**Background**

Supermarkets, warehouses and station halls are cleaned at night and between visitors, and staff for it are hard to find. They need an autonomous floor scrubber robot that also sweeps: loose debris, scrubbing and dirty water in one pass, without a driver. Between runs it returns to a dock for power and water. It is a middle-priced product, at 2,000 a year.

**Goals**

- Sweep a path of at least 750 mm and scrub at least 500 mm of it.
- Press the scrubbing tools down with at least 35 kg, also where the floor rises or falls by 10 mm.
- Carry 80 litres of clean water and 70 litres of waste.
- Clean for 5 hours on a charge at the standard setting.
- Travel at 1.4 m/s, and stop from that speed before a stair.
- Climb and descend 10 degree ramps with full water.
- Let staff empty debris and waste water, and change brushes, without tools.
- Let staff push a dead machine by hand. It must not drive while it is freed for this.

**Constraints**

- At most 1,000 mm wide, for doorways, and 1,300 mm high, so that people see over it.
- At most 250 kg without water, for tail lifts.
- Hard indoor floors, wet with detergent.
- The dock is given. Its two 20 mm water couplings meet the machine 478 mm above the floor, 44 mm either side of the centre. Its two charging contacts lie on the centre line at 560 and 600 mm, and carry 30 A.
- The maker builds cleaning machines around its own sheet-metal and welding shop. Moulds must open straight, without side cores. Assembly has hand tools and one 10 kN press.

## Design

**What the brief asks of the machine**

I aim at 220 kg dry, so with 80 kg of water the machine weighs 300 kg. On 10 degrees that pulls back with 300 × 9.81 × sin 10° = 511 N. The scrubbing tools must follow the floor by themselves. Everything under the machine is wet, so the electronics need a dry place.

**Layout**

1. **Tanks stacked, not side by side.** Side by side, 80 kg would move about 300 mm across as clean water becomes waste. That shifts the centre of gravity by 80 mm, with only 200 mm from the centre to a wheel. So the clean tank lies below, U-shaped round the battery, and the waste tank above it, round the fan. The waste then drains by gravity.

2. **Two driven rear wheels and two castors.** They steer by speed difference. A single steered front wheel would stand in the middle, where the debris goes. The castors' springs give from 750 N, which keeps both drive wheels loaded on a twisted floor.

3. **Two scrub discs, not one.** Between the castors' swing and the drive tyres there is about 310 mm. Two 298 mm discs fit and scrub 600 mm. One 500 mm disc would take the room between the castors, where the debris tray has to lie, and its drag would turn the machine. The two discs turn opposite ways.

4. **A dry bay in front.** A 4 mm steel bulkhead carries the computer, drives, relay and control board behind the front panels.

**Getting up the ramp**

5. **Wheel drives.** Each 200 mm wheel needs 511 × 0.1 / 2 = 25.6 N m. The 500 W planetary gearmotor gives 32 N m, which leaves 6 N m for rolling. At 134 rpm the speed is 1.40 m/s.

6. **Wheel bearings.** Two 6205 bearings carry each hollow axle, and the gearbox shaft only slides in it on a key. The tyre's middle lies 4.5 mm outside the outer bearing's middle, and the bearings are 18 mm apart, so the outer one takes 1.25 times the wheel load. With half the full weight on one wheel, 1.47 kN, that is 1.8 kN. A side force at the floor of half as much adds 0.74 × 100 / 18 = 4.1 kN, so the bearing sees 5.9 kN, against a static rating of 7.8 kN.

7. **Battery.** Lithium iron phosphate, 25.6 V × 120 Ah = 3,070 Wh, weighs 30 kg. Lead-acid at 35 Wh/kg would weigh 88 kg and break the 250 kg limit.

**Tools that follow the floor**

8. **Scrub deck.** Two parallel arms lower a carrier, and the stainless pan floats 28 mm under it on four springs of 3.3 N/mm. It works in the middle of the float: 4 × 3.3 × 28 = 370 N, plus a 17 kg deck, makes 55 kg. Where the floor falls 10 mm, 41 kg is left.
   - Where it rises 10 mm, each disc carries about 334 N. At a friction of 0.3 and a mean radius of 0.116 m it needs 11.6 N m; the motor is rated at 12, and gives 24 briefly. That friction is assumed, and must be measured.
   - At the end of the float the springs push with 554 N. The actuator acts at 60 mm on a 150 mm arm, so it holds 1,385 N of its 1,500 N; its peak of 1,800 N covers springs 10 % too stiff.

9. **Sweeping.** Two 474 mm side brushes, 376 mm apart, sweep 850 mm inward to a tray between the castors. Their carriage hangs in slots on its actuator's pin, so a ramp can lift it. It weighs about 12 kg with the tray, 120 N against 1,500 N. Each motor's 3.2 N m gives 13.5 N at the bristle tips; the real drag is to be tested. At work the tray lies on its own hangers, with its floor 13 mm up whatever the brushes do.

10. **Squeegee.** The 880 mm squeegee reaches far outside the body. On a fixed arm an end that meets a shelf would take the full blow, so the arm swings 22 degrees each way against springs, and the beam pulls out of open slots. Beyond 23 degrees the hose would brush the post's foot at the lowest lift. The actuator's 32 mm lever on a 120 mm link lifts about 400 N; the squeegee and its lift weigh about 11 kg.

**Water and air**

11. **Waste tank.** The fan can pull 14 kPa. On a roof of about 0.23 m² that is 3 kN, so two hollow columns prop the roof off the floor and flutes stiffen the sides. The wall is 8 mm, against 6 mm for the clean tank.

12. **Suction hose.** A 38 mm hose hangs in a long bow from the squeegee to a pipe high in the rear post. A short one would be bent tight at each swing and lift.

**Stopping**

13. The stop button opens a safety relay, which drops the drives' contactor and the wheel brakes without software. Two floor sensors look 1.5 m ahead of the castors; braking from 1.4 m/s in 0.8 m asks only 1.2 m/s². A lever lifts both brakes for pushing, and its switch is in the same relay loop.

**Making, at 2,000 a year**

- Chassis, bulkhead, arms and post: S235 sheet and tube, laser-cut, folded, welded and powder coated. This is the maker's own trade and needs no moulds.
- Deck pan and suction pipe: 304 stainless steel, for the detergent.
- Tanks: rotationally moulded HDPE, since they are large and hollow. Threaded bosses are welded in.
- Covers, tray and tank cap: injection moulded ABS. The front shells' screw recesses run out toward the front, and side holes are drilled in jigs, so the moulds open straight. The collar's opening for the suction pipe has 8 mm radii in its upper corners, since a crack would start from a sharp one.
- Squeegee beam: die-cast A380, because it is curved and hollow underneath.
- Blades, splash skirts and gaskets: die-cut sheet.
- Axles and brush hubs: turned 303 stainless steel.
- Bought: gearmotors, actuators, castors, wheels, brushes, battery, fan, pumps, valves, sensors and drives.

**Assembly and service**

1. Weld and coat the chassis; fit grommets, pumps, valve and silencer.
2. Press the spindles. The axle goes into the outer bearing first, with a tube behind that bearing's inner ring. The fit needs about 1,178 mm² × 15 MPa × 0.12 = 2.1 kN, which must not pass through the balls.
3. Fit squeegee arm, wheel drives, castors, deck arms and sweep carriage.
4. Strap in the battery; add bulkhead, fan and harness. Leads run in saddles under the chassis plate and rise into the bay through grommets, with slack at the moving units. The left disc motor's lead crosses close behind the sweep stand. Legs of the other forks' 18 mm would stand 0.2 mm from it, so this stand's legs end 13 mm behind their pin, and the lead is tied to the sweep actuator's where the two cross.
5. Fit the bumper, slide both tanks in from the rear, and pin on the deck.
6. Fit shells, head, collar, rear post, dock plate, lid and skirts.
7. Last come tray, squeegee beam and brushes, which come off most often.

**Check against the brief**

- Sweep path: met, 850 mm. Scrub path: met, 600 mm, but the bristles must close a 4 mm gap between the discs; to be tested.
- Brush load: met at the 55 kg setting, with 41 kg at the worst place against 35.
- Water: **missed**. An estimated 70 litres clean and 65 waste fit below the level switches. Both tanks must grow taller: 15 litres on about 0.2 m² take 75 mm, which makes the machine 1,243 mm high, still within the limit.
- Running time: **missed**, 3.6 h by calculation; to be tested. The standard setting is 55 kg, which keeps the brushes down in a 10 mm dip with load to spare. At 37 kg the draw would be 550 W, for 5.6 h, but the dip would leave them hanging, and that sum takes a friction below the 0.3 used above. At 0.3 and 55 kg the discs take 540 × 0.3 × 0.116 × 20.9 = 393 W at their shafts. With motors and gears at about 80 % they draw 490 W, not 190, which makes 850 W and 3.6 h. At full suction the fan takes 400 W, not 160, which makes 1,090 W and 2.8 h. For 5 h at the standard setting the battery must hold at least 850 × 5 / 25.6 = 166 Ah, and will weigh more.
- Speed: met, 1.40 m/s. Stopping before a stair: to be tested on wet floors.
- Ramps: climbing met on torque, 25.6 of 32 N m. Grip isn't shown: the load on the drive wheels must be worked out, and their friction on a wet ramp measured. At the ramp's foot the raised rear blade, 38 mm up, may brush the floor, which rises 220 × tan 10° = 39 mm toward it; to be tested. The squeegee must lift higher, if its linkage has room. Descent is **missed** above 6 degrees: just the rear wheels brake, so there it must go down tail first, where no floor sensor looks and only a colour camera would see people. The rear post needs sensors that stop it for stairs and for people, and reversing a speed that suits their range.
- Emptying and brushes without tools: met. The tray draws out, the waste tank has a drain hose, and magnets hold the brushes. The front squeegee blade still needs a key.
- Pushing by hand: the brakes release and the interlock is there, but the push itself is to be tested. A machine that dies at work keeps its scrub brushes on the floor, since the lift screws lock themselves; at a friction of 0.3 they add 540 × 0.3 = 162 N. The deck lift needs a hand release.
- Width 880 mm of 1,000, height 1,168 mm of 1,300: met, before the tanks grow.
- Mass: not shown. The 220 kg are an aim, and a 166 Ah battery adds 30 × 46 / 120 = 12 kg; the pieces' weights must be summed against the 250 kg.
- Dock: met, with couplings 478 mm up and 44 mm either side, contacts at 560 and 600 mm, and 6 mm² leads for 30 A. Straight moulds: met, as side holes are drilled.
- Press: met. The inner bearing goes onto both its seats at once; with 15 MPa on the outer one's 2,450 mm² too, that takes 2.1 + 4.4 = 6.5 kN of 10.
- Detergent: not shown for the coated steel and the aluminium underneath, nor for the ABS tray and tank cap, which it may crack; all need soak tests.
- Cost: not costed. Moulds and bought parts must be priced before release.

Weak spots that stay open; the buyer has yet to say whether the first three will do:

- A half turn on the spot needs about 1.5 m between walls.
- The tray holds only an estimated 1.6 litres up to its lid.
- Changing the battery means taking the tanks off.
- Some chips on the control board are estimated to overheat in 45 °C air. They need better cooling before release.

The model that follows has none of these changes yet. Next come:

1. The tail's sensors and the control board's cooling: no release without them.
2. Tanks and battery, with weight, tipping and ramp torque worked out for them: no release before that either.
3. The squeegee's lift and the deck's hand release, which ramps and pushing need before release too.

design.py (build123d, millimetres) builds the pieces and their assembly, and ends with product, the parts list, where each made piece names the folder of its shop programs. Its other words: bodies: what moves as one, the first standing still; joins: how the copies of a body hold; joints: a tree, each at 0 in the pose drawn; stops: copies that meet at the end of a range; loops: pins that close a linkage; followers: pushed along until they touch; rolls: how it runs on the floor; springs: their two ends; cables: drawn only; order: each copy with the way it comes from, and how far; show: about six seconds of the product at work; along: threaded on before the wire is fixed; carries: the load of its use; yearly: how many are made in a year; spec: the ratings, loads, sizes and flows of such a product; drives: what moves each axis; tools: tool points with their payload. Part 1 of 6:

FILE: design.py
"""Autonomous floor sweeper-scrubber. x across, y toward the rear, z up; all cleaning tools are raised for travel."""

import math
from functools import cache

from build123d import *


ON_BASE = (Align.CENTER, Align.CENTER, Align.MIN)
SIDES = (-1, 1)
CUT, KEEP = Mode.SUBTRACT, Mode.INTERSECT
CLEARANCE = {3: 3.4, 4: 4.5, 5: 5.5, 6: 6.6, 8: 9}  # screw size: through hole

# Mouldings
SHELL_WALL, PANEL_WALL, SEAM = 3.5, 3, 1
BOSS_D, BOSS_PILOT, BOSS_HOLE = 8, 3.3, 4.5  # for 4.2 thread-forming screws

# Front shells
BULKHEAD_Y = -147  # the shells end here, and the tanks begin
FACE_AXIS_Y = 700  # the front is crowned about this upright axis
FACE_PROFILE = [(-480, 100), (690, 100), (690, 1108), (-100, 1108), (-405, 1040, 230), (-480, 380, 2000)]
CHEEK_STATIONS = (-500, -320, -120)
CHEEK_ROWS = [  # z, and the half width at each station
    (180, 212, 292, 316), (228, 199, 282, 309), (275, 181, 269, 301), (330, 166, 259, 296), (450, 162, 254, 292), (600, 161, 251, 288),
    (750, 163, 249, 286), (850, 166, 248, 283), (940, 166, 243, 282), (995, 163, 230, 279), (1040, 168, 217, 257), (1090, 180, 205, 225), (1130, 170, 187, 199)]
SHELL_FOOT_Z, SHELL_SEAM_Z, SHELL_SEAM_Y, SHELL_SEAM_RISE = 228, 843, -410, 4.4
PANEL_RECESS, LINER_RECESS = 14, 36
PANEL_OPENING = [(0, 380, 3000), (175, 387, 42), (199, 843), (201, 1150)]
LINER_OPENING = [(203, 200), (160, 350, 38)]
FINGER_RAMP = [(-490, 300), (-300, 300), (-300, 480), (-430, 480), (-490, 358)]  # under the main panel
PANEL_FOOT_Z, CHEST_SEAM_Z = 418, 776
LINER_PROFILE = [(-477, 200), (-300, 200), (-300, 380), (-445, 380), (-462, 316, 4500), (-477, 253)]
CHEST_SLOT_Z, CHEST_SLOT, CHEST_WINDOW = 814, (278, 38), (228, 22)
PANEL_BOSSES = {"main": [(150, 470), (160, 730)], "chest": [(168, 810)], "liner": [(125, 268), (125, 322)]}  # x, z
BROW_SCREW = (51, 858)
HATCH_POCKET = [(246, 482, 5), (330, 499), (330, 630), (248, 608, 8)]
HATCH_REAR_Y, HATCH_FINGER = -192, 16
HATCH_MAGNETS, HATCH_STRIKE_X = [(-255, 522), (-255, 596)], 250  # y, z
SERVICE_PORT = (-222, 584)  # y, z of the main switch and the charging socket
ISOLATOR_AT, ISOLATOR_T, ISOLATOR_KEY_HOLE = (222, SERVICE_PORT[0], 540), 3, 16  # the battery's isolator stays on the bulkhead; its key goes in behind the right hatch
SHELL_SCREWS = [(-232, 258), (-170, 453), (-170, 650), (-170, 815), (-170, 880), (-170, 985)]  # y, z
SEAT_X, SEAT_Z, SEAT_LEAN, SEAT_DRAFT = 281, 453, 1.4, 1.5  # the plane in which all screws of one side seat
LOWER_SPRUE_Z, UPPER_SPRUE_Z, COLLAR_SPRUE_Y, SPRUE_HOLE = 590, 895, 100, 12  # sprues are drilled out where they are hidden
CHEST_PLATE_Y, CHEST_PLATE_BOSS_X = -385, 135

# Head
HEAD_PROFILE = [(-520, 850), (480, 850), (480, 1139), (260, 1142.5, 1500), (50, 1139, 1200), (-355, 1068, 330), (-520, 915)]
HEAD_PLAN = [(0, -473, 780), (156, -455, 95), (192, -335, 400), (197, -100)]
CHIN_OUTLINE = [(0, 910, 1200), (160, 923, 75), (193, 1015, 300), (197, 1150)]
CHIN_Z = 940
CHIN_WINDOWS = [(-96, 24, 23), (-48, 44, 23), (44, 82, 16)]  # x, width, height
CHIN_BOSS = (128, 953)
HEAD_FLANGE_Y, HEAD_STEP_Z, BULKHEAD_TOP_Z = -430, 982, 1052
VISOR_BOSSES = [(110, -408, HEAD_STEP_Z), (110, -215, BULKHEAD_TOP_Z + 3)]
LIDAR_AT, LIDAR_TILT, LIDAR_DOME_D, LIDAR_CAP_D, LIDAR_DISH_D = (0, -360, 1060), 30, 50, 24, 84
LIGHT_X, LIGHT_W, LIGHT_Y, LIGHT_DEPTH = 168, 19, (-350, -172), 1.5
TRIM_W, TRIM_DEPTH, TRIM_Y = 6, 1, -440  # a rebate along each side of the visor's rim
LID_TONGUE_X, LID_TONGUE_Y, LID_REAR_Y, LID_EDGE = 143, -178, 420, 18
DECK_PROFILE = [(-300, 1077.5), (-75, 1118, 500), (400, 1142), (400, 1200), (-300, 1200)]
SCREEN_Y, SCREEN_SIZE, SCREEN_POCKET, SCREEN_LEAD = 48, (244, 150), 15, (40, 40)
HINGE_X, HINGE_Y, HINGE_Z, LID_OPEN = 110, -165, 1091, 75
HINGE_ARM_SCREWS, HINGE_FOOT_SCREWS = (-52, -12), [(HINGE_X - 22, -122), (HINGE_X + 22, -122)]
HEAD_TAIL_X = 72
STOP_Y, STOP_Z, STOP_HOLE, STOP_FLUTES = 190, 1135, 22.3, 8

# Collar and pods
COLLAR_FOOT_Z = 872
COLLAR_ROWS = [  # z, half width at the front, half width at the side, rear y
    (850, 282, 292, 476), (900, 280.5, 290, 474), (950, 279, 288, 472), (975, 278, 287, 471), (1000, 272, 281, 469), (1040, 252, 271, 463),
    (1062, 239, 261, 458), (1082, 227, 246, 452), (1110, 210, 222, 443), (1140, 192, 197, 432)]
COLLAR_PROFILE = [(-220, 800), (520, 800), (520, 1129), (250, 1131, 2000), (50, 1129, 1000), (-220, 1077)]
WELL_X, WELL_REAR_Y, COLLAR_POST = 170, 392, (140, 155)
POD_Y, POD_Z, POD_BOSSES, POD_LEAD = 60, 922, [(-13, 24), (13, 24)], (0, 8)
USB_SLOT = (8, 15)  # passes a USB-C plug's overmould, 6.5 x 12.4

# Bumper and skirts: the waist is one plane that rises from the nose to the tail
NOSE_Y, NOSE_Z, WAIST_SLOPE = -535, 163, 14.5
BASE_ROWS = [  # height at the nose, slope, nose y, half width at the front corner, the hip and the tail, tail y
    (40, 0, -562, 334, 354, 353, 512), (135, 4, -559, 331, 352, 349, 508), (149, WAIST_SLOPE, -556, 316, 348, 325, 490), (NOSE_Z, WAIST_SLOPE, -540, 299, 338, 320, 485)]
BUMPER_FOOT_Z, BUMPER_REAR_Y, BUMPER_TRAVEL = 110, -361, 10  # the bumper's switches trip after 2 mm
BUMPER_RIB = (109, 110, 32)  # x, place in the waist plane, depth: a push on the flank works a switch through it
PILLAR_PLAN = [(163, -403, 12), (250, -403, 12), (262, -368, 8), (262, -330), (163, -330)]
BUFFERS, BUFFER_H = [(75, 75), (75, 145)], 15  # in the waist plane; the front pair takes the yellow screws
TOP_PLATE_PLAN, TOP_PLATE_H, TOP_PLATE_WALL = [(112, 42, 22), (136, 176, 6)], 6.5, 2.5
SKIRT_FOOT = [(-400, 126), (-235, 130, 30), (-175, 72, 30), (215, 72, 30), (285, 168, 40), (540, 172)]
SKIRT_LEDGE = [(266, 150), (288, 270), (290, 385), (303, 392), (334, 535, 100), (309, 1049, 176)]  # its inner edge, in the waist plane
SKIRT_RAIL_X, SKIRT_RAIL_T, SKIRT_END_X, SKIRT_ARCH = 337, 4, 104, (205, 252, 25)  # the squeegee swings in the arch
SKIRT_SCREWS, SKIRT_LATCH = [(-40, 215), (95, 215), (215, 215)], (60, 283)
SKIRT_PANEL, SKIRT_PANEL_H = [(-150, 50), (190, 50), (160, 186, 20), (-120, 186, 20)], 2  # a raised field beside the discs
SCANNER_Y = -450

# Tanks
CHASSIS_Z = 255  # top of the chassis plate
TANK_WALLS, TANK_EDGE = {"clean": 6, "waste": 8}, 14  # the waste tank bears the fan's vacuum
SEAL_WALL, SEAL_SQUEEZE, SEAL_FLANGE, SEAL_L, BARB_L = 3, (0.3, 0.55), 2, 10, 5  # a rubber top-hat seal lines each port
CLEAN_TANK = [(CHASSIS_Z, 0, 299, 332, 479), (630, -2, 289, 307, 473)]  # z at the front, slope, half width at the front and at the hip, rear y
WASTE_TANK = [(*CLEAN_TANK[1][:2], 287, 305, 472), (990, 0, 262, 277, 462)]  # its floor falls toward the outlets
TANK_TAPER = 2  # in plan, toward the rear
POCKET_X, CLEAN_POCKET_Y, WASTE_POCKET_Y = 126, 414, 90
FLUTES_Y, FLUTE_DEPTH, FILLER_BAY_X, COLUMN_AT = (40, 205), 24, 226, (150, 330)  # they carry the waste tank's walls, top and floor against the vacuum
COLUMN_D, COLUMN_WAIST_Z, COLUMN_DRAFT = 56, 802, 2.5  # a column is two cones that meet at its waist, each under three diameters deep
INSERT_D, INSERT_L, TANK_BOSS_D, TANK_BOSS_L, TANK_SLOT = 10, 16, 22, 26, 12  # the slots take up the tanks' scatter in height and their swelling
TANK_WASHER = (6.4, 17, 3)  # bridges a slot
ACCESS_Y, ACCESS_D, FLOAT_D = 246, 200, 56  # in the waste tank's top
FILLER_AT, FILLER_LEAN = (297, FLUTES_Y[0], 653), 33  # the middle of the mouth
FILLER_D, FILLER_WALL, FILLER_L = 75, 6.8, 75  # PE 100 pipe, SDR 11
DRAIN_AT, DRAIN_TURN, DRAIN_SPAN, DRAIN_Z = (-235, 468), 34, 120, (510, 641, 815, 850)  # bend, outlet, clip, cap
DRAIN_AIMS = [(3, -15), (0, 18)]  # dip and turn: the outlet and the clip stand square to the tank's corner
SIGHT_AT, SIGHT_Z, SIGHT_AIM = (307, 358), (455, 570), (4, 18)

# Chassis
PLATE_T = 8
UNDER_Z = CHASSIS_Z - PLATE_T
PLATE_PLAN = [(245, -345, 10), (272, -280, 30), (272, -135, 10), (SKIRT_RAIL_X - SKIRT_RAIL_T, -60, 10), (SKIRT_RAIL_X - SKIRT_RAIL_T, 240, 10), (318, 478, 165), (100, 478, 4), (100, 532, 8)]
RAIL_X, RAIL_Y, RAIL_SECTION = 249, (-305, 400), (30, 40, 3)
NOSE_TUBE_Y, NOSE_TUBE_X = -345, 244
CROSS_Y, CROSS_Z, CROSS_WIDTH = 190, 218, 124
CABLE_WAYS = {"Trunk grommet": (54, 132, -222), "Side grommet": (36, 196, -222), "Hose grommet": (26, 78, -4), "Post grommet": (26, 45, 504)}  # bore, x, y; on both sides
GROMMET_WALL = 1.5
TRUNK_X, TRUNK_NOTCH = 132, (66, 12)  # the harness runs under the plate, through notches in the cross member
SADDLE_Y, SADDLE_SPAN = (-158, 60), 70
LEAD_CLIP_AT, LEAD_CLIP_SPAN, LEAD_CLIP_T, LEAD_CLIP_INSIDE = (118, 400), 30, 1, (18, 6.5)  # holds the rear post's leads flat against the plate, over the squeegee's linkage
EXHAUST_AT, EXHAUST_RISE = (-78, -114), 49  # the fan blows through a bent stub into a silencer behind the debris tray
SWING_STOP_D, SWING_STOP_L, SWING_STOP_REACH = 20, 53, 110  # the swing arm meets them this far from its axis

# Wheels
TRACK, AXLE_Y, WHEEL_D, WHEEL_W = 400, 380, 200, 56
HUB_X, BRACKET_T = 166, 8
BRACKET_SCREWS = [(x, AXLE_Y + y) for x in (190, 218) for y in (-43, 43)]
BRACKET_DOWELS, DOWEL = [(204, AXLE_Y + y) for y in (-26, 26)], (10, 16)
HOUSING_PCD, HOUSING_L, AXLE_PCD, AXLE_FACE, SHAFT_D, KEY_W = 82, 45, 41, 54, 14, 5
SHAFT_GAP, SHAFT_END = 2, 50  # only its two bearings locate an axle: the gearbox's shaft slides in it on a greased key, clear of its end
BEARING_6205, BEARING_SEATS = (25, 52, 15), (4, 22)
CASTOR_Y, CASTOR_D, CASTOR_TRAIL, CASTOR_H, CASTOR_HOLES = -100, 75, 28, 116, (62, 70)
CASTOR_TRAVEL, CASTOR_HOUSING = 10, (40, 112)  # sprung, so that both drive wheels stay loaded on a twisted floor

# Linkages: every link runs inside a fork on 12 mm pins
FORK_INSIDE, LINK_INSIDE, LINK_T, LINK_END, PIN_D, PIN_HOLE, BUSH_D = 66, 54, 4, 13, 12, 12.2, 14  # 2 mm of side play for the brake's scatter and the paint
PIVOT_GAP = 60  # between the two arms of a parallel linkage
ACTUATOR_BASE, ACTUATOR_STROKE = 105, 60  # pin to pin, less the stroke; the stroke of the two upright ones

# Sweeping unit
SIDE_BRUSH_X, SIDE_BRUSH_Y, SIDE_BRUSH_R, SIDE_BRUSH_Z, TUFTS = 188, -410, 237, 25, 90
SWEEP_RANGE, CARRIAGE_Z, GUIDE_X, GUIDE_Y, SWEEP_PINS_Z = (-53, 2), 131, 85, -262, (176, 345)
SWEEP_PRESS = 10  # at work the bristles are bent 10 mm, which leaves 18 mm of lift for their wear; a ramp lifts the carriage in its lug's slots
TRAY_X, TRAY_Y, TRAY_Z, TRAY_DROP = 105, (-177, -47), (38, 96), 25  # it comes down with the carriage until it lies on its hangers, its floor 13 mm up
TRAY_TAIL, TRAY_RAIL_HALF, TRAY_SENSOR_AT = (66, -16), 35, (66, -62)  # its tail reaches between the discs
HANGER_SCREW_X, HANGER_SCREW_Y = 149, 18
RAMP_SLOPE, SILL_H, TRAY_LID_T, TRAY_HANDLE_Y, TRAY_HANDLE_W = 45, 30, 2, -440, 30
HUB_PCD, HUB_FLANGE, HUB_L, HUB_MAGNET_HOLE = 45, 6, 20, 10.1

# Scrub deck
DISC_X, DISC_Y, DISC_D, DISC_Z = 151, 122, 298, 25
PAN_Z, PAN_T, DECK_RANGE, DECK_FLOAT = 80, 4, (-60, 10), 28  # it works at half its float, and has 21 mm of lift left for the bristles' wear
PAN_FRONT_Y = DISC_Y - 146  # with worn brushes this edge comes down behind the castors' wheels
DECK_PIVOT_Y, DECK_PIVOT_Z, DECK_ARM, DECK_RISE, DECK_PUSH, DECK_TOP_PIN_Z = -110, 200, 150, 20, 60, 380
DECK_CARRIER_Z, DECK_GUIDE_GRID, NOZZLE_AT = 140, (156, 64), (120, 40)
SPLASH_LINE, SPLASH_Z = ((338, 140), (252, 272)), 12  # the outer face of the splash skirts

# Squeegee
SWING_Y, SWING_RANGE = 200, 22  # at either stop the fork and its pins stand clear of the tyre, with all their side play, and the hose clear of the post's foot
LIFT_PIVOT_Y, LIFT_PIVOT_Z, LIFT_LINK, LIFT_DROOP, LIFT_LEVER, LIFT_RANGE = 400, 224, 120, 30, 32, (-28, 30)
LIFT_REAR_PIN, SPRING_ARM, SPRING_POST = (256, 196), (238, 186), (200, 235)
FRONT_ARC, REAR_ARC = (52, 503), (104, 493)  # centre y and radius of the beam's two faces
BEAM_X, BEAM_END_Y, BEAM_Z, BEAM_WALL, SPIGOT_Y, KNOB_AT = 411, 372, (34, 66), 5, 576, (64, 572)
BLADE_X, BLADE_Z, BLADE_T, STRAP_T, BLADE_SCREWS = (436, 440), (8, 60), 3, 2, (-50, -30, -10, 10, 30, 50)
ROLLER_AT, ROLLER_D, ROLLER_Z, ROLLER_PIN_Z = (385, 394), 60, (76, 102), 113
SUPPORT_Y, SUPPORT_D, SUPPORT_Z, SUPPORT_SET = 516, 40, 12, (-2, 8)  # the wheel is set down or up in slots, as the blades wear
ROLL_Z, ROLL_RANGE, ROLL_PIN_D = 82, 2.5, 8  # the beam rolls with the floor's cross-fall

# Bay, battery, water and rear post
BULKHEAD_T, UNIT_FLANGE, SHELF_T = 4, 4, 4
BAY_Y = BULKHEAD_Y - BULKHEAD_T
BAY_UNITS = {  # x, z, width, height, depth
    "Computer": (0, 900, 230, 150, 62), "Traction drive": (-125, 410, 160, 100, 38), "Brush drive": (125, 410, 160, 100, 38), "Converter": (142, 560, 130, 70, 34),
    "Contactor": (50, 690, 80, 60, 62), "Main fuse": (160, 700, 130, 90, 42), "Router": (-150, 745, 100, 70, 28), "Safety relay": (-45, 685, 80, 60, 40)}
BAY_WINDOWS = {"Low window grommet": (0, 525, 64, 100), "Middle window grommet": (-10, 770, 60, 40), "Top window grommet": (20, 1012, 110, 36)}  # x, z, clear width and height
BOARD_AT, BOARD_SIZE, BOARD_T, STANDOFF_H = (-128, 565), (160, 120), 1.6, 10
BOARD_HOLES = [(u, v) for u in (-75, 0, 75) for v in (-55, 55)]
BOARD_SOCKETS = {  # the middle of each plug
    "POWER": (-62, -50), "SWEEP": (-37, -51), "DECK": (-14, -51), "SQUEEGEE": (21, -51), "CAN": (72, 22), "FAN": (-72, 21), "SENSORS": (72, -30), "LEVELS": (72, -4), "SUPPLY": (-72, -14),
    "DOSE_PUMP": (-61, 52), "RINSE_PUMP": (-45, 52), "DOSE_VALVE": (-29, 52), "FILL_VALVE": (-13, 52), "DRAIN_VALVE": (15, 52), "LIGHTS": (31, 52), "SAFETY": (52, 52)}
STANDOFFS = [(BOARD_AT[0] + u, BOARD_AT[1] + v) for u, v in BOARD_HOLES]
BATTERY_Y, BATTERY_SIZE, BATTERY_TERMINAL = 205, (220, 360, 235), (70, -140, 16)
BATTERY_STOP_T, BATTERY_PAD, BATTERY_PAD_GAP = 4, (60, 50, 5), 3.5  # the foam pads are squeezed by 30 %
FAN_Y, FAN_SHELF_Z, FAN_PCD = -25, 660, 170
PUMP_AT, DOSE_VALVE_Y, OUTLET_AT, RINSE_AT = (299, 20), 96, (292, 205), (40, 950)  # pumps and valve hang under the plate, where they are reached with a skirt off
LEVEL_SWITCHES = [("clean", 1, -105, 300), ("waste", 1, -70, 905), ("clean", 1, -70, 595)]  # tank, side, y, z: empty, full, filled
POST_Y, POST_DEPTH, POST_X, POST_TOP_Z, POST_SCREW_X, POST_FOOT_SCREWS = 482, 44, 69, 1072, 86, [(87, 498), (87, 521)]
PIPE_Y, PIPE_D, PIPE_BEND, PIPE_Z, PIPE_CLAMP_AT = 502, 38, 57, (937, 994, 961), (32, 960)
PIPE_TAIL = (45, 57)  # angle and length: its lower end leaves the post high up, so that the squeegee's hose is long enough to flex gently, and is clamped on in the open
CUFF_L, CUFF_END, CUFF_D = 20, 3, 41.6  # a suction hose's rubber cuff: on the spigot, beyond it, and across
ELBOW_ANGLE, ELBOW_BEND, ELBOW_TURN = 45, 38, 50  # the hose's upper cuff is turned to the right, and leads it past the brake release and the dock plate
VALVE_X, VALVE_Z, DOCK_Z, CONTACT_Z = 44, 478, (452, 652), (560, 600)  # the contacts lie above the water couplings
FILL_Z, EMPTY_Z, RELEASE_AT = 580, 639, (0, 760)  # the tanks' ports for the dock, and the brake release
HANDLE_Z, HANDLE_D, HANDLE_HALF, HANDLE_BEND, HANDLE_END, REAR_CAMERA_Z = 990, 28, 135, (35, 60), 110, 900


# ---------------------------------------------------------------- sketch and body helpers

def level(z):
    return Plane.XY.offset(z)


def front(y):
    """Sketch plane across the machine: (x, z), facing forward."""
    return Plane.XZ.offset(-y)


def side(x):
    """Sketch plane along the machine: (y, z), facing +x."""
    return Plane.YZ.offset(x)


def sloped(y, z, degrees):
    """Plane through (0, y, z) that rises toward the rear."""
    a = math.radians(degrees)
    return Plane((0, y, z), (1, 0, 0), (0, -math.sin(a), math.cos(a)))


def facing(point, way, x_way=None):
    """Place whose z axis points along way."""
    return Plane(origin=point, x_dir=x_way, z_dir=way).location


def tan(degrees):
    return math.tan(math.radians(degrees))


def both_sides(half):
    """The corners of a symmetric outline from those on the +x side."""
    return [*half, *((-c[0], *c[1:]) for c in reversed(half) if c[0])]


def pairs(points):
    return [(s * p[0], *p[1:]) for p in points for s in SIDES]


def oblong(u0, v0, u1, v1, radius=0):
    return [(u0, v0, radius), (u1, v0, radius), (u1, v1, radius), (u0, v1, radius)]


def stadium(u, v, width, height):
    return oblong(u - width / 2, v - height / 2, u + width / 2, v + height / 2, min(width, height) / 2 - 0.5)


def outline(corners, inset=0):
    """A face through corners (u, v) or (u, v, radius), with every side moved inward by inset."""
    if sum(a[0] * b[1] - b[0] * a[1] for a, b in zip(corners, corners[1:] + corners[:1])) < 0:
        corners = corners[::-1]
    points, turns = [Vector(c[0], c[1]) for c in corners], []
    for k, point in enumerate(points):
        a, b = (point - points[k - 1]).normalized(), (points[(k + 1) % len(points)] - point).normalized()
        left_a, left_b = Vector(-a.Y, a.X), Vector(-b.Y, b.X)
        point += (left_a + left_b) * (inset / (1 + a.dot(b)))
        turn = math.atan2(a.cross(b).Z, a.dot(b))
        if len(corners[k]) < 3 or not corners[k][2]:
            turns.append([point])
            continue
        radius = math.copysign(max(corners[k][2] - math.copysign(1, turn) * inset, 0.5), turn)
        reach = radius * math.tan(turn / 2)
        centre = point - a * reach + left_a * radius
        turns.append([point - a * reach, centre + (point - centre).normalized() * abs(radius), point + b * reach])
    edges = []
    for turn, following in zip(turns, turns[1:] + turns[:1]):
        if len(turn) == 3:
            edges.append(Edge.make_three_point_arc(*turn))
        edges.append(Edge.make_line(turn[-1], following[0]))
    return Face(Wire(edges))


def ring(plane, corners, inset=0):
    return plane * outline(corners, inset).outer_wire()


def prism(plane, corners, length, inset=0, draft=0):
    """The outline drawn out along the plane's normal (against it, if length is negative); it narrows by draft degrees."""
    if not draft:
        return Solid.extrude(plane * outline(corners, inset), plane.z_dir * length)
    return Solid.make_loft([ring(plane, corners, inset), ring(plane.offset(length), corners, inset + abs(length) * tan(draft))], ruled=True)


def across(corners, inset=0, half=450):
    """A side profile (y, z) drawn out across the machine."""
    return prism(side(-half), corners, 2 * half, inset)


def peg(point, way, diameter, length, draft=0):
    """A cylinder from point along way; it widens by draft degrees."""
    plane = Plane(origin=point, z_dir=way)
    if not draft:
        return Solid.make_cylinder(diameter / 2, length, plane)
    return Solid.make_cone(diameter / 2, diameter / 2 + length * tan(draft), length, plane)


def meets(body, point, way):
    """Where a ray first meets the body, and the body's normal there."""
    hits = [h for face in body.faces() for h in face.find_intersection_points(Axis(point, way))]
    return min((h for h in hits if (h[0] - Vector(point)).dot(Vector(way)) > 0), key=lambda h: (h[0] - Vector(point)).length)


def eased(rows, count):
    """Rows at even heights, on curves through the given ones that never overshoot; with each, its slopes."""
    steps = [b[0] - a[0] for a, b in zip(rows, rows[1:])]
    rates = [[(v - u) / h for u, v in zip(a, b)] for a, b, h in zip(rows, rows[1:], steps)]
    slopes = [rates[0], *([2 * p * q / (p + q) if p * q > 0 else 0 for p, q in zip(a, b)] for a, b in zip(rates, rates[1:])), rates[-1]]
    for i in range(count):
        z = rows[0][0] + i * sum(steps) / (count - 1)
        k = min(sum(r[0] <= z for r in rows), len(steps)) - 1
        t, h, ends = (z - rows[k][0]) / steps[k], steps[k], list(zip(rows[k], rows[k + 1], slopes[k], slopes[k + 1]))
        yield ([(1 + 2 * t) * (1 - t) ** 2 * a + t * (1 - t) ** 2 * h * p + t * t * (3 - 2 * t) * b + t * t * (t - 1) * h * q for a, b, p, q in ends],
               [6 * t * (1 - t) * (b - a) / h + (1 - t) * (1 - 3 * t) * p + t * (3 * t - 2) * q for a, b, p, q in ends])


def other_hand(shape):
    return shape.mirror(Plane.YZ)


def holes(plane, diameter, points, depth):
    """Holes into the piece that is being built, from the plane against its normal."""
    add([peg(plane.from_local_coords(p), -plane.z_dir, diameter, depth) for p in points], mode=CUT)


def slots(plane, size, points, depth):
    """Oblong holes of size (width, height), like holes()."""
    add([prism(plane, stadium(u, v, *size), -depth) for u, v in points], mode=CUT)


def bosses(tips, way, within, floor):
    """Cored screw bosses that run from their tips along way into the wall. within: the middle of the wall; floor: its inner face."""
    for tip in tips:
        depth = (meets(floor, tip, way)[0] - Vector(tip)).length
        add(peg(tip, way, BOSS_D, depth + 10, 0.6) & within)
        add(peg(tip, way, BOSS_PILOT, depth - 0.5, -0.5), mode=CUT)


def grid(width, height, u=0, v=0):
    return [(u + a * width / 2, v + b * height / 2) for a in SIDES for b in SIDES]


def bolt_circle(diameter, count, start=45):
    return [(diameter / 2 * math.cos(a), diameter / 2 * math.sin(a)) for a in (math.radians(start + 360 * k / count) for k in range(count))]


def turned(corners):
    """Revolves corners (r, z) about z into the piece that is being built."""
    revolve(Plane.XZ * outline(corners), Axis.Z)


def slab(plane, corners, thickness, mode=Mode.ADD):
    add(prism(plane, corners, thickness), mode=mode)


def strip(line, thickness, radius=None):
    """The section of a bent sheet round its middle line, with inside bends of radius."""
    radius, left, right = radius or thickness, [], []
    points = [Vector(*p) for p in line]
    for k, point in enumerate(points):
        a = (point - points[k - 1] if k else points[1] - point).normalized()
        b = (points[k + 1] - point).normalized() if k < len(points) - 1 else a
        shift, turn = Vector(-a.Y - b.Y, a.X + b.X) * (thickness / 2 / (1 + a.dot(b))), a.cross(b).Z
        radii = (0, 0) if abs(turn) < 1e-9 else (radius, radius + thickness)[::1 if turn > 0 else -1]
        left.append((point.X + shift.X, point.Y + shift.Y, radii[0]))
        right.append((point.X - shift.X, point.Y - shift.Y, radii[1]))
    return right + left[::-1]


def channel(inside, thickness, base, tip):
    """A U section: the outside of its web at v = base, its two legs out to v = tip."""
    u, v = (inside + thickness) / 2, base + math.copysign(thickness / 2, tip - base)
    return strip([(-u, tip), (-u, v), (u, v), (u, tip)], thickness)


# ---------------------------------------------------------------- front shells and panels
# Each ..._body(wall) is the solid under a cover's outer face, that far inside it.

FORWARD, REARWARD, UP, DOWN, LEFT, ACROSS = (0, -1, 0), (0, 1, 0), (0, 0, 1), (0, 0, -1), (-1, 0, 0), (1, 0, 0)
WAIST = sloped(NOSE_Y, NOSE_Z, WAIST_SLOPE)
SHELL_SEAM = sloped(SHELL_SEAM_Y, SHELL_SEAM_Z, SHELL_SEAM_RISE)
SEAT = Plane((SEAT_X, SHELL_SCREWS[1][0], SEAT_Z), z_dir=(1, -tan(SEAT_DRAFT), tan(SEAT_LEAN)), x_dir=(tan(SEAT_DRAFT), 1, 0))
LIDAR = sloped(*LIDAR_AT[1:], LIDAR_TILT)


def on_seat(y, z):
    return SEAT.from_local_coords((y - SEAT.origin.Y, z - SEAT_Z))


def beyond(plane, gap=0):
    """All that lies on the side to which the plane faces."""
    return prism(plane.offset(gap), oblong(-1500, -1500, 1500, 1500), 1500)


def crowned(profile, wall):
    face = (side(0) * outline(profile, wall)).rotate(Axis((0, FACE_AXIS_Y, 0), UP), -40)
    return Solid.revolve(face, 80, Axis((0, FACE_AXIS_Y, 0), UP))


@cache
def face_body(wall):
    return crowned(FACE_PROFILE, wall)


@cache
def cheek_body(wall):
    sections, (y0, y1, y2) = [], CHEEK_STATIONS
    for (z, *widths), (_, *leans) in eased(CHEEK_ROWS, 24):
        first, second = (widths[1] - widths[0]) / (y1 - y0), (widths[2] - widths[1]) / (y2 - y1)
        sweeps = (1.5 * first - second / 2, (first + second) / 2, 1.5 * second - first / 2)
        right = [Vector(x - wall * math.hypot(1, lean, sweep), y, z) for x, y, lean, sweep in zip(widths, CHEEK_STATIONS, leans, sweeps)]
        left = [Vector(-p.X, p.Y, z) for p in reversed(right)]
        sections.append(Wire([Edge.make_three_point_arc(*right), Edge.make_line(right[2], left[0]), Edge.make_three_point_arc(*left), Edge.make_line(left[2], right[0])]))
    return Solid.make_loft(sections)


def opening(corners, inset, draft=1):
    """A front outline, true at the face, that narrows toward the rear."""
    return prism(front(-520), corners, -420, inset - 70 * tan(draft), draft)


def panel_seats(name):
    """Where the bosses of a panel stand on the shell, in dimples with a flat floor."""
    floor = face_body(LINER_RECESS if name == "liner" else PANEL_RECESS)
    return [(x, round(meets(floor, (x, -600, z), REARWARD)[0].Y) + 3, z) for x, z in pairs(PANEL_BOSSES[name])]


def hatch_pocket(wall):
    return prism(front(HATCH_REAR_Y + wall), HATCH_POCKET, 200, -wall * (1 - tan(1.5)), -1.5)


def screw_scoops(screws, wall):
    """Recesses with a flat floor that run out toward the front, so that they need no side cores."""
    scoops = []
    for y, z in screws:
        u, v = y - SEAT.origin.Y, z - SEAT_Z
        scoops.append(prism(SEAT.offset(-wall), [(u - 120, v - 10.5), (u + 7.5, v - 7.4, 7), (u + 7.5, v + 7.4, 7), (u - 120, v + 10.5)], 40, -wall))
    return scoops + [other_hand(s) for s in scoops]


@cache
def lower_shell_body(wall):
    with BuildPart() as body:
        add(face_body(wall) & cheek_body(wall))
        add(opening(both_sides(PANEL_OPENING), -wall) - face_body(PANEL_RECESS + wall) - crowned(FINGER_RAMP, wall), mode=CUT)
        add(opening(both_sides(LINER_OPENING), -wall) - face_body(LINER_RECESS + wall), mode=CUT)
        add([hatch_pocket(wall), other_hand(hatch_pocket(wall))], mode=CUT)
        add(screw_scoops(SHELL_SCREWS[:4], wall), mode=CUT)
        add([peg((x, y + wall, z), FORWARD, 12 + 2 * wall, 10, 3) for name in PANEL_BOSSES for x, y, z in panel_seats(name)], mode=CUT)
    return body.part


def lower_shell_limits():
    """Between the seam and the scanner's slot; the cheeks reach down beside the slot."""
    slot = prism(front(-520), both_sides([(290, 170), (269, SHELL_FOOT_Z + 1, 10)]), -400, 0, 0.6)
    return beyond(-SHELL_SEAM, SEAM / 2) - slot


def mirrored(drillings):
    """Drillings are (point, way, diameter, depth); these are the given ones on both sides."""
    return [(Vector(s * Vector(p).X, *tuple(p)[1:]), Vector(s * Vector(w).X, *tuple(w)[1:]), d, depth) for p, w, d, depth in drillings for s in SIDES]


def drill(drillings):
    add([peg(point, way, diameter, depth) for point, way, diameter, depth in drillings], mode=CUT)


def seat_drillings(screws):
    return mirrored([(on_seat(y, z), -SEAT.z_dir, CLEARANCE[4], 7) for y, z in screws])


def sprue_drilling(z, length):
    return meets(face_body(PANEL_RECESS), (0, -600, z), REARWARD)[0] + Vector(0, -length, 0), REARWARD, SPRUE_HOLE, length + 8


def hatch_seat(y, z):
    point, normal = meets(hatch_pocket(0), (0, y, z), (1, 0, 0))
    return point, -normal


@cache
def lower_shell_moulding():
    with BuildPart() as shell:
        add(lower_shell_body(0))
        split(bisect_by=front(BULKHEAD_Y), keep=Keep.TOP)
        add(lower_shell_body(SHELL_WALL), mode=CUT)
        add(lower_shell_limits(), mode=KEEP)
        add(beyond(WAIST, SEAM), mode=KEEP)
        for x in (-CHEST_PLATE_BOSS_X, CHEST_PLATE_BOSS_X):
            bosses([(x, CHEST_PLATE_Y, CHEST_SLOT_Z)], FORWARD, face_body(PANEL_RECESS + 1.5), face_body(PANEL_RECESS + SHELL_WALL))
        add(opening(oblong(-112, CHEST_SLOT_Z - 18, 112, CHEST_SLOT_Z + 18, 8), 0, -1), mode=CUT)  # chest cameras
        add(opening(oblong(-58, 200, 58, 282, 10), 0, -1), mode=CUT)  # low scanner
        for name in PANEL_BOSSES:
            add([peg((x, y - 1, z), REARWARD, BOSS_HOLE, 6) for x, y, z in panel_seats(name)], mode=CUT)
    return shell.part


def lower_shell_drillings():
    point, normal = hatch_seat(*SERVICE_PORT)
    strikes = [((HATCH_STRIKE_X, y, z), (-1, 0, 0), 6.1, 12) for y, z in HATCH_MAGNETS]
    key, square = hatch_seat(*ISOLATOR_AT[1:])
    return [sprue_drilling(LOWER_SPRUE_Z, 58), *seat_drillings(SHELL_SCREWS[:4]), *mirrored([(point, -normal, STOP_HOLE, 13), *strikes]), (key, -square, ISOLATOR_KEY_HOLE, 11)]


def make_lower_shell():
    with BuildPart() as shell:
        add(lower_shell_moulding())
        drill(lower_shell_drillings())
    return shell.part


def head_window():
    return opening(both_sides(CHIN_OUTLINE), 24, -1)


def brow_seats():
    return [(x, round(meets(face_body(0), (x, -600, z), REARWARD)[0].Y) + 3, z) for x, z in pairs([BROW_SCREW])]


@cache
def upper_shell_body(wall):
    with BuildPart() as body:
        add(face_body(wall) & cheek_body(wall))
        add(opening(both_sides(PANEL_OPENING), -wall) - face_body(PANEL_RECESS + wall), mode=CUT)
        add(screw_scoops(SHELL_SCREWS[4:], wall), mode=CUT)
    return body.part


@cache
def upper_shell_moulding():
    with BuildPart() as shell:
        add(upper_shell_body(0))
        split(bisect_by=front(BULKHEAD_Y), keep=Keep.TOP)
        add(upper_shell_body(SHELL_WALL), mode=CUT)
        add(beyond(SHELL_SEAM, SEAM / 2), mode=KEEP)
        add(head_window(), mode=CUT)
        for x, y, z in brow_seats():  # posts for the brow panel's two screws
            add(peg((x, y + PANEL_WALL, z), REARWARD, 7, 20, 1) - face_body(PANEL_RECESS + 1.5))
            add(peg((x, y, z), REARWARD, 2.3, 24, 0.5), mode=CUT)
    return shell.part


def upper_shell_drillings():
    return [sprue_drilling(UPPER_SPRUE_Z, 32), *seat_drillings(SHELL_SCREWS[4:])]


def make_upper_shell():
    with BuildPart() as shell:
        add(upper_shell_moulding())
        drill(upper_shell_drillings())
    return shell.part


def panel_outline(foot, top):
    """The opening's sides between two heights."""
    (x0, z0, _), (x1, z1) = PANEL_OPENING[1:3]
    return [(x0 + (x1 - x0) * (z - z0) / (z1 - z0), z) for z in (foot, top)]


def panel_edge(name):
    if name == "main":
        low, high = panel_outline(PANEL_FOOT_Z + 4, CHEST_SEAM_Z + SEAM / 2)
        return prism(front(-520), both_sides([(0, PANEL_FOOT_Z - 1, 3000), (*low, 32), high]), -200, SEAM)
    if name == "chest":
        return prism(front(-520), both_sides(panel_outline(CHEST_SEAM_Z - SEAM / 2, SHELL_SEAM_Z)), -200, SEAM)
    return prism(front(-520), both_sides([(195, SHELL_FOOT_Z - 1), LINER_OPENING[1]]), -200, 1.5)


def make_main_panel():
    with BuildPart() as panel:
        add(face_body(0) & panel_edge("main"))
        add(face_body(PANEL_WALL), mode=CUT)
        bosses(panel_seats("main"), FORWARD, face_body(1.5), face_body(PANEL_WALL))
    return panel.part


@cache
def chest_body(wall):
    y = meets(face_body(0), (0, -600, CHEST_SLOT_Z), REARWARD)[0].Y
    mouth = stadium(0, CHEST_SLOT_Z, CHEST_SLOT[0] + 15, CHEST_SLOT[1] + 6)
    floor = stadium(0, CHEST_SLOT_Z, CHEST_WINDOW[0] + 14, CHEST_WINDOW[1] + 6)
    return face_body(wall) - Solid.make_loft([ring(front(y - 4), mouth, -1.6 * wall), ring(front(y + 11 + wall), floor, -0.5 * wall)], ruled=True)


def make_chest_panel():
    with BuildPart() as panel:
        add(chest_body(0) & panel_edge("chest"))
        add(chest_body(PANEL_WALL), mode=CUT)
        add(prism(front(-520), stadium(0, CHEST_SLOT_Z, *CHEST_WINDOW), -200), mode=CUT)
        bosses(panel_seats("chest"), FORWARD, face_body(1.5), face_body(PANEL_WALL))
    return panel.part


@cache
def brow_body(wall):
    return face_body(wall) - [peg((x, y + wall, z), FORWARD, 6.5 + 2 * wall, 12, 1) for x, y, z in brow_seats()]


def brow_edge():
    return opening(both_sides([(PANEL_OPENING[2][0], SHELL_SEAM_Z - 1), PANEL_OPENING[3]]), SEAM)


def make_brow_panel():
    with BuildPart() as panel:
        add(brow_body(0) & brow_edge())
        split(bisect_by=front(BULKHEAD_Y), keep=Keep.TOP)
        add(brow_body(PANEL_WALL), mode=CUT)
        add(head_window(), mode=CUT)
        holes(front(-500), 3.2, pairs([BROW_SCREW]), 100)
    return panel.part


@cache
def liner_body(wall):
    """The dark ramp over the scanner's slot, with a round bay for the scanner."""
    bay = side(0) * outline([(0, 190), (56 - wall, 190), (56 - wall, 264 - wall), (10, 274 - wall), (0, 274 - wall)])
    return crowned(LINER_PROFILE, wall) + Pos(0, SCANNER_Y + 12) * Solid.revolve(bay, 360, Axis.Z)


def make_recess_liner():
    with BuildPart() as liner:
        add(liner_body(0) & panel_edge("liner"))
        add(liner_body(PANEL_WALL), mode=CUT)
        bosses(panel_seats("liner"), FORWARD, crowned(LINER_PROFILE, 1.5), crowned(LINER_PROFILE, PANEL_WALL))
    return liner.part


def hatch_edge():
    """Seen from the side: the hatch runs forward until it lands on the pocket's floor."""
    (x0, z0, _), _, _, (x1, z1, _) = HATCH_POCKET
    low, high = (round(meets(cheek_body(PANEL_WALL + 0.5), (x - 3, -520, z), REARWARD)[0].Y) for x, z in ((x0, z0 + HATCH_FINGER), (x1, z1)))
    return prism(side(200), [(low, z0 + HATCH_FINGER, 4), (HATCH_REAR_Y - SEAM, z0 + HATCH_FINGER + 9, 4), (HATCH_REAR_Y - SEAM, z1 + 8, 5), (high, z1 - 1, 8)], 150)


@cache
def make_hatch_right():
    with BuildPart() as hatch:
        add(cheek_body(0) & hatch_edge())
        add(cheek_body(PANEL_WALL), mode=CUT)
        for y, z in HATCH_MAGNETS:  # posts for the magnets
            tip = (HATCH_STRIKE_X, y, z)
            depth = meets(cheek_body(PANEL_WALL), tip, (1, 0, 0))[0].X - HATCH_STRIKE_X
            add(peg(tip, (1, 0, 0), 9.5, depth + 8, 0.6) & cheek_body(1.5))
            add(peg(tip, (1, 0, 0), 5, depth - 1, -0.5), mode=CUT)
            add(peg(tip, (1, 0, 0), 6.05, 3), mode=CUT)
    return hatch.part


def make_hatch_left():
    with BuildPart() as hatch:
        add(other_hand(make_hatch_right()))
    return hatch.part


# ---------------------------------------------------------------- head and lid

@cache
def head_top(wall):
    return across(HEAD_PROFILE, wall)


def head_plan(inset):
    return prism(level(880), both_sides(HEAD_PLAN), 320, inset)


@cache
def visor_body(wall):
    dish = Solid.make_cone(LIDAR_DOME_D / 2 + 6 + wall / 2, LIDAR_DISH_D / 2 + 12 + 1.5 * wall, 19 + wall, LIDAR.offset(-18 - wall))
    body = head_top(wall) - dish
    return body if wall else body - (beyond(-front(TRIM_Y)) - head_plan(TRIM_W) - head_top(TRIM_DEPTH))


def light_slot(inset):
    return stadium(0, sum(LIGHT_Y) / 2, LIGHT_W - 2 * inset, LIGHT_Y[1] - LIGHT_Y[0] - 2 * inset)


def make_visor():
    with BuildPart() as visor:
        add(visor_body(0) & head_plan(1.5))
        split(bisect_by=front(BULKHEAD_Y), keep=Keep.TOP)
        add(visor_body(PANEL_WALL), mode=CUT)
        with BuildSketch(level(950)):
            add(outline(oblong(-LID_TONGUE_X - SEAM, LID_TONGUE_Y - 2.5, LID_TONGUE_X + SEAM, 0, 3)))
            with Locations((-LIGHT_X, 0), (LIGHT_X, 0)):
                add(outline(light_slot(0)))
            with Locations((-101, -228), (101, -228)):  # microphones
                SlotOverall(10, 5)
            with Locations((0, LIDAR_AT[1] + 9.5)):
                Ellipse(LIDAR_DOME_D / 2 + 2, LIDAR_DOME_D / 2)
        extrude(amount=200, mode=CUT)
        bosses(pairs(VISOR_BOSSES), UP, head_top(1.5), head_top(PANEL_WALL))
    return visor.part


def make_light_bar():
    with BuildPart() as bar:
        add(head_top(-0.5) & prism(level(950), light_slot(0.1), 200))
        add(head_top(LIGHT_DEPTH), mode=CUT)
    return bar.part


def chin_window_y(x):
    return round(meets(head_plan(0), (x, -600, CHIN_Z), REARWARD)[0].Y) + 7


@cache
def chin_body(wall):
    with BuildPart() as body:
        add(head_plan(wall) & opening(both_sides(CHIN_OUTLINE), wall, -1))
        for x, width, height in CHIN_WINDOWS:
            add(prism(front(chin_window_y(x) + wall), stadium(x, CHIN_Z, width, height), 14, -0.7 * wall, -22), mode=CUT)
    return body.part

def make_chin():
    with BuildPart() as chin:
        add(chin_body(0) & head_top(PANEL_WALL))
        split(bisect_by=front(BULKHEAD_Y), keep=Keep.TOP)
        add(chin_body(PANEL_WALL), mode=CUT)
        add(face_body(-0.5), mode=CUT)
        for x, width, height in CHIN_WINDOWS:
            add(prism(front(-500), stadium(x, CHIN_Z, width, height), -60, 1.5), mode=CUT)
        bosses(pairs([(CHIN_BOSS[0], HEAD_FLANGE_Y, CHIN_BOSS[1])]), FORWARD, head_plan(1.5), head_plan(PANEL_WALL))
    return chin.part


@cache
def collar_roof(wall):
    return across(COLLAR_PROFILE, wall)


def deck_plane():
    """The flat of the lid in which the screen lies."""
    (y0, z0, _), (y1, z1) = DECK_PROFILE[1:3]
    return sloped(SCREEN_Y, z0 + (z1 - z0) * (SCREEN_Y - y0) / (y1 - y0), math.degrees(math.atan2(z1 - z0, y1 - y0)))


@cache
def lid_body(wall):
    with BuildPart() as body:
        plan = both_sides([(199, -260), (189, LID_REAR_Y, 90)])
        waist = sloped(BULKHEAD_Y, 1075, 3)
        add(head_top(wall) & prism(waist.offset(-20), [(x, y - BULKHEAD_Y, *r) for x, y, *r in plan], 120, 1.05 * wall - 9.5, 18))
        crown = [face for face in body.faces() if face.normal_at().Z > 0.8]
        rim = [edge for edge in body.edges() if sum(edge in face.edges() for face in crown) == 1 and edge.center().Y > plan[0][1] + 20]
        fillet(rim, LID_EDGE - wall)
        dish = prism(waist, both_sides([(143, -120), (120, 470, 45)]), 100, -1.3 * wall, -35)
        add(dish & across(DECK_PROFILE, -wall) & beyond(-front(BULKHEAD_Y + 12 - wall)), mode=CUT)
        add(prism(deck_plane().offset(-SCREEN_POCKET - wall), oblong(*grid(*SCREEN_SIZE)[0], *grid(*SCREEN_SIZE)[3], 8), 30, -wall, -4), mode=CUT)
        add(peg((0, STOP_Y, STOP_Z - wall), DOWN, 42 - wall, 8, 55))
    return body.part


@cache
def lid_moulding():
    with BuildPart() as lid:
        add(lid_body(0))
        add(lid_body(PANEL_WALL), mode=CUT)
        add(collar_roof(-SEAM) - prism(level(1000), oblong(8 - WELL_X, -300, WELL_X - 8, WELL_REAR_Y - 4, 70), 200), mode=CUT)
        for y in (STOP_Y - 27, STOP_Y + 27):  # ribs that take a blow on the stop button
            add(prism(level(STOP_Z - 33), oblong(12 - WELL_X, y - 0.7, WELL_X - 12, y + 0.7), 45, 0, -0.55) & lid_body(1.5))
        with BuildSketch(level(1000)):
            add(outline(both_sides([(LID_TONGUE_X, LID_TONGUE_Y, 3), (LID_TONGUE_X, BULKHEAD_Y + 4), (250, BULKHEAD_Y + 5), (250, 500)])))
        extrude(amount=200, mode=KEEP)
        holes(level(STOP_Z + 1), STOP_HOLE, [(0, STOP_Y)], 8)
        floor = deck_plane().offset(-SCREEN_POCKET)
        add([peg(floor.from_local_coords((x, v, 1)), DOWN, 5, 6) for x in (-HINGE_X, HINGE_X) for v in HINGE_ARM_SCREWS], mode=CUT)
    return lid.part


def lid_drilling():
    """Takes out the sprue, and lets the screen's lead through."""
    return deck_plane().from_local_coords(SCREEN_LEAD) + Vector(0, 0, 28), DOWN, 24, 50


def make_lid():
    with BuildPart() as lid:
        add(lid_moulding())
        drill([lid_drilling()])
    return lid.part


# ---------------------------------------------------------------- collar, pods, bumper and skirts

@cache
def collar_sides(wall):
    sections = []
    for (z, nose, half, rear), (_, *leans) in eased(COLLAR_ROWS, 16):
        a, b, c = (wall * math.hypot(1, lean) for lean in leans)
        flare = (half - b - nose + a) / (-40 - BULKHEAD_Y)
        sections.append(ring(level(z), both_sides([(nose - a - 40 * flare, BULKHEAD_Y - 40), (half - b, -40, 250), (half - b, rear - c, 160 - wall)])))
    return Solid.make_loft(sections)


@cache
def collar_body(wall):
    with BuildPart() as body:
        add(collar_sides(wall) & collar_roof(wall))
        add(prism(level(BULKHEAD_TOP_Z + SHELL_WALL - wall), oblong(-WELL_X + 4, -300, WELL_X - 4, WELL_REAR_Y, 70), 100, -wall, -3), mode=CUT)
        add([peg((x, y, WASTE_TANK[1][0] + SHELL_WALL - wall), UP, 24 + 2 * wall, 70, 4) for x, y in pairs([COLLAR_POST])], mode=CUT)
    return body.part


def pod_plane(s=1):
    point, normal = meets(collar_sides(0), (400, POD_Y, POD_Z), (-1, 0, 0))
    return Plane((s * point.X, POD_Y, POD_Z), x_dir=(0, s, 0), z_dir=(s * normal.X, 0, normal.Z))


@cache
def collar_moulding():
    with BuildPart() as collar:
        add(collar_body(0) & beyond(level(COLLAR_FOOT_Z)))
        add(collar_body(SHELL_WALL), mode=CUT)
        add(beyond(sloped(BULKHEAD_Y + 3.5, COLLAR_FOOT_Z, -89.4)), mode=KEEP)
        floor = level(BULKHEAD_TOP_Z - 1)
        slab(floor, oblong(-HEAD_TAIL_X - 2, -200, HEAD_TAIL_X + 2, -92, 5), 6, CUT)  # the head bracket's tail
        slab(floor, oblong(10, -80, 70, -50, 10), 6, CUT)  # the lid's leads
        slab(front(500), both_sides([(32 + 210 * tan(1), POST_TOP_Z - 209), (32, POST_TOP_Z + 1, 8)]), 60, CUT)  # the suction pipe
        holes(floor.offset(6), ACCESS_D + 36, [(0, ACCESS_Y)], 6)
        holes(floor.offset(6), CLEARANCE[4], pairs(HINGE_FOOT_SCREWS), 6)
        holes(level(WASTE_TANK[1][0] + 5), CLEARANCE[6], pairs([COLLAR_POST]), 6)
    return collar.part


def collar_drillings():
    pod = pod_plane()
    pods = [(pod.from_local_coords(p), -pod.z_dir, d, 7) for p, d in ((POD_BOSSES[0], BOSS_HOLE), (POD_BOSSES[1], BOSS_HOLE), (POD_LEAD, 14))]
    return [((0, COLLAR_SPRUE_Y, BULKHEAD_TOP_Z + 82), DOWN, SPRUE_HOLE, 85), *mirrored(pods)]


def make_collar():
    with BuildPart() as collar:
        add(collar_moulding())
        drill([(Vector(p) - Vector(w) * 0.5, w, d, depth) for p, w, d, depth in collar_drillings()])
    return collar.part


POD_FOOT = [(-42, -52, 6), (42, -52, 6), (52, 10, 6), (44, 49, 6), (-44, 49, 6), (-52, 10, 6)]
POD_VENT, POD_VENT_X, POD_VENT_ANGLE = (11, 2.5), 30, 57  # a slit in each flank, so that one moulding serves both sides
POD_CROWN = [(-22, -4, 6), (22, -4, 6), (28, 20, 6), (24, 39, 6), (-24, 39, 6), (-28, 20, 6)]


def pod_body(wall):
    """A faceted wedge; the camera looks out and down through its lower facet."""
    return Solid.make_loft([ring(level(-4), POD_FOOT, 1.3 * wall), ring(level(37 - wall), POD_CROWN, 0.6 * wall)], ruled=True)


def pod_camera_plane():
    point, normal = meets(pod_body(PANEL_WALL), (0, -20, 0), UP)
    return Plane(point, x_dir=(1, 0, 0), z_dir=normal)


def make_camera_pod():
    with BuildPart() as pod:
        add(pod_body(0) & beyond(Plane.XY, 0.3))  # the bosses seat before the rim
        add(pod_body(PANEL_WALL), mode=CUT)
        add(prism(level(14), stadium(0, -21, 34, 9), 24, 0, 1), mode=CUT)
        add([Pos(s * POD_VENT_X, 0, 0) * Rot(0, 0, -s * POD_VENT_ANGLE) * prism(level(14), stadium(0, 0, *POD_VENT), 22, 0, 1) for s in SIDES], mode=CUT)
        bosses([(u, v, 0) for u, v in POD_BOSSES], UP, pod_body(1.5), pod_body(PANEL_WALL))
    return pod.part


@cache
def base_body(wall):
    sections = []
    for k, (z, slope, nose, corner, hip, tail, rear) in enumerate(BASE_ROWS):
        stretch = 1 / math.cos(math.radians(slope))
        plan = [(0, nose, 1500), (corner, nose + 32, 125), (hip, -60, 1500), (tail, rear - 4, 180), (0, rear, 3000)]
        sink, inset = wall * (0, 0, 0.4, 1)[k], wall * (1, 1, 1, 0.5)[k]
        sections.append(ring(sloped(NOSE_Y, z, slope).offset(-sink), both_sides([(x, (y - NOSE_Y) * stretch, r) for x, y, r in plan]), inset))
    return Solid.make_loft(sections, ruled=True)


@cache
def bumper_body(wall):
    pillar = prism(level(SHELL_FOOT_Z - 2 - wall), PILLAR_PLAN, -42 + wall, wall + 2, -3)
    return base_body(wall) + [pillar, other_hand(pillar)]


def make_bumper():
    with BuildPart() as bumper:
        add(bumper_body(0))
        add(bumper_body(SHELL_WALL), mode=CUT)
        add(across([(-600, BUMPER_FOOT_Z), (-515, BUMPER_FOOT_Z + 1, 300), (BUMPER_REAR_Y - BUMPER_TRAVEL, 127), (BUMPER_REAR_Y - BUMPER_TRAVEL + 1.5, 240), (-600, 240)]), mode=KEEP)
        holes(level(240), 7.5, [tuple(WAIST.from_local_coords((x, v, -SHELL_WALL / 2)))[:2] for x, v in pairs(BUFFERS)], 80)
        slots(level(240), (46, 46 + BUMPER_TRAVEL), [(0, SCANNER_Y - BUMPER_TRAVEL / 2)], 80)
        x, v, depth = BUMPER_RIB
        root = WAIST.from_local_coords((0, v))
        for s in SIDES:
            add(prism(level(root.Z - depth), oblong(s * (x + 0.7) - 0.7, root.Y - 12, s * (x + 0.7) + 0.7, root.Y + 22), depth + 8, 0, -0.55) & bumper_body(1.5))
    return bumper.part


def top_plate_body(wall):
    return prism(level(TOP_PLATE_H - wall), both_sides(TOP_PLATE_PLAN), -12, wall + 2, -12)


def make_top_plate():
    with BuildPart() as plate:
        add(top_plate_body(0) & beyond(Plane.XY))
        add(top_plate_body(TOP_PLATE_WALL), mode=CUT)
        add([peg((x, v, 0), UP, 11, TOP_PLATE_H - 1, 1) for x, v in pairs(BUFFERS[:1])])
        add([peg((x, v, 0), UP, CLEARANCE[6] + 0.2, TOP_PLATE_H, -0.8) for x, v in pairs(BUFFERS[:1])], mode=CUT)
        slots(level(TOP_PLATE_H), (48, 48 + BUMPER_TRAVEL), [(0, (SCANNER_Y - BUMPER_TRAVEL / 2 - NOSE_Y) / math.cos(math.radians(WAIST_SLOPE)) + 1.5)], TOP_PLATE_H)
    return plate.part


@cache
def skirt_body(wall):
    wells = [peg((SKIRT_RAIL_X + SHELL_WALL - wall, y, z), (1, 0, 0), 18 + 2 * wall, 30, 3) for y, z in (*SKIRT_SCREWS, SKIRT_LATCH)]
    panel = base_body(wall - SKIRT_PANEL_H) & prism(side(SKIRT_RAIL_X), SKIRT_PANEL, 22, wall / 2 - 8, 30)
    return base_body(wall) + panel - wells


def skirt_limits():
    return across([(BUMPER_REAR_Y, SKIRT_FOOT[0][1]), *SKIRT_FOOT[1:], (540, 500), (BUMPER_REAR_Y + 5, 500)])


@cache
def make_skirt_right():
    with BuildPart() as skirt:
        add(skirt_body(0) & beyond(side(SKIRT_END_X)))
        add(skirt_body(SHELL_WALL), mode=CUT)
        add(skirt_limits(), mode=KEEP)
        slab(front(400), oblong(0, 100, *SKIRT_ARCH), -200, CUT)
        add(prism(WAIST.offset(-8), both_sides(SKIRT_LEDGE), 20), mode=CUT)
        holes(side(400), CLEARANCE[4], [*SKIRT_SCREWS, SKIRT_LATCH], 70)
    return skirt.part


def make_skirt_left():
    with BuildPart() as skirt:
        add(other_hand(make_skirt_right()))
    return skirt.part
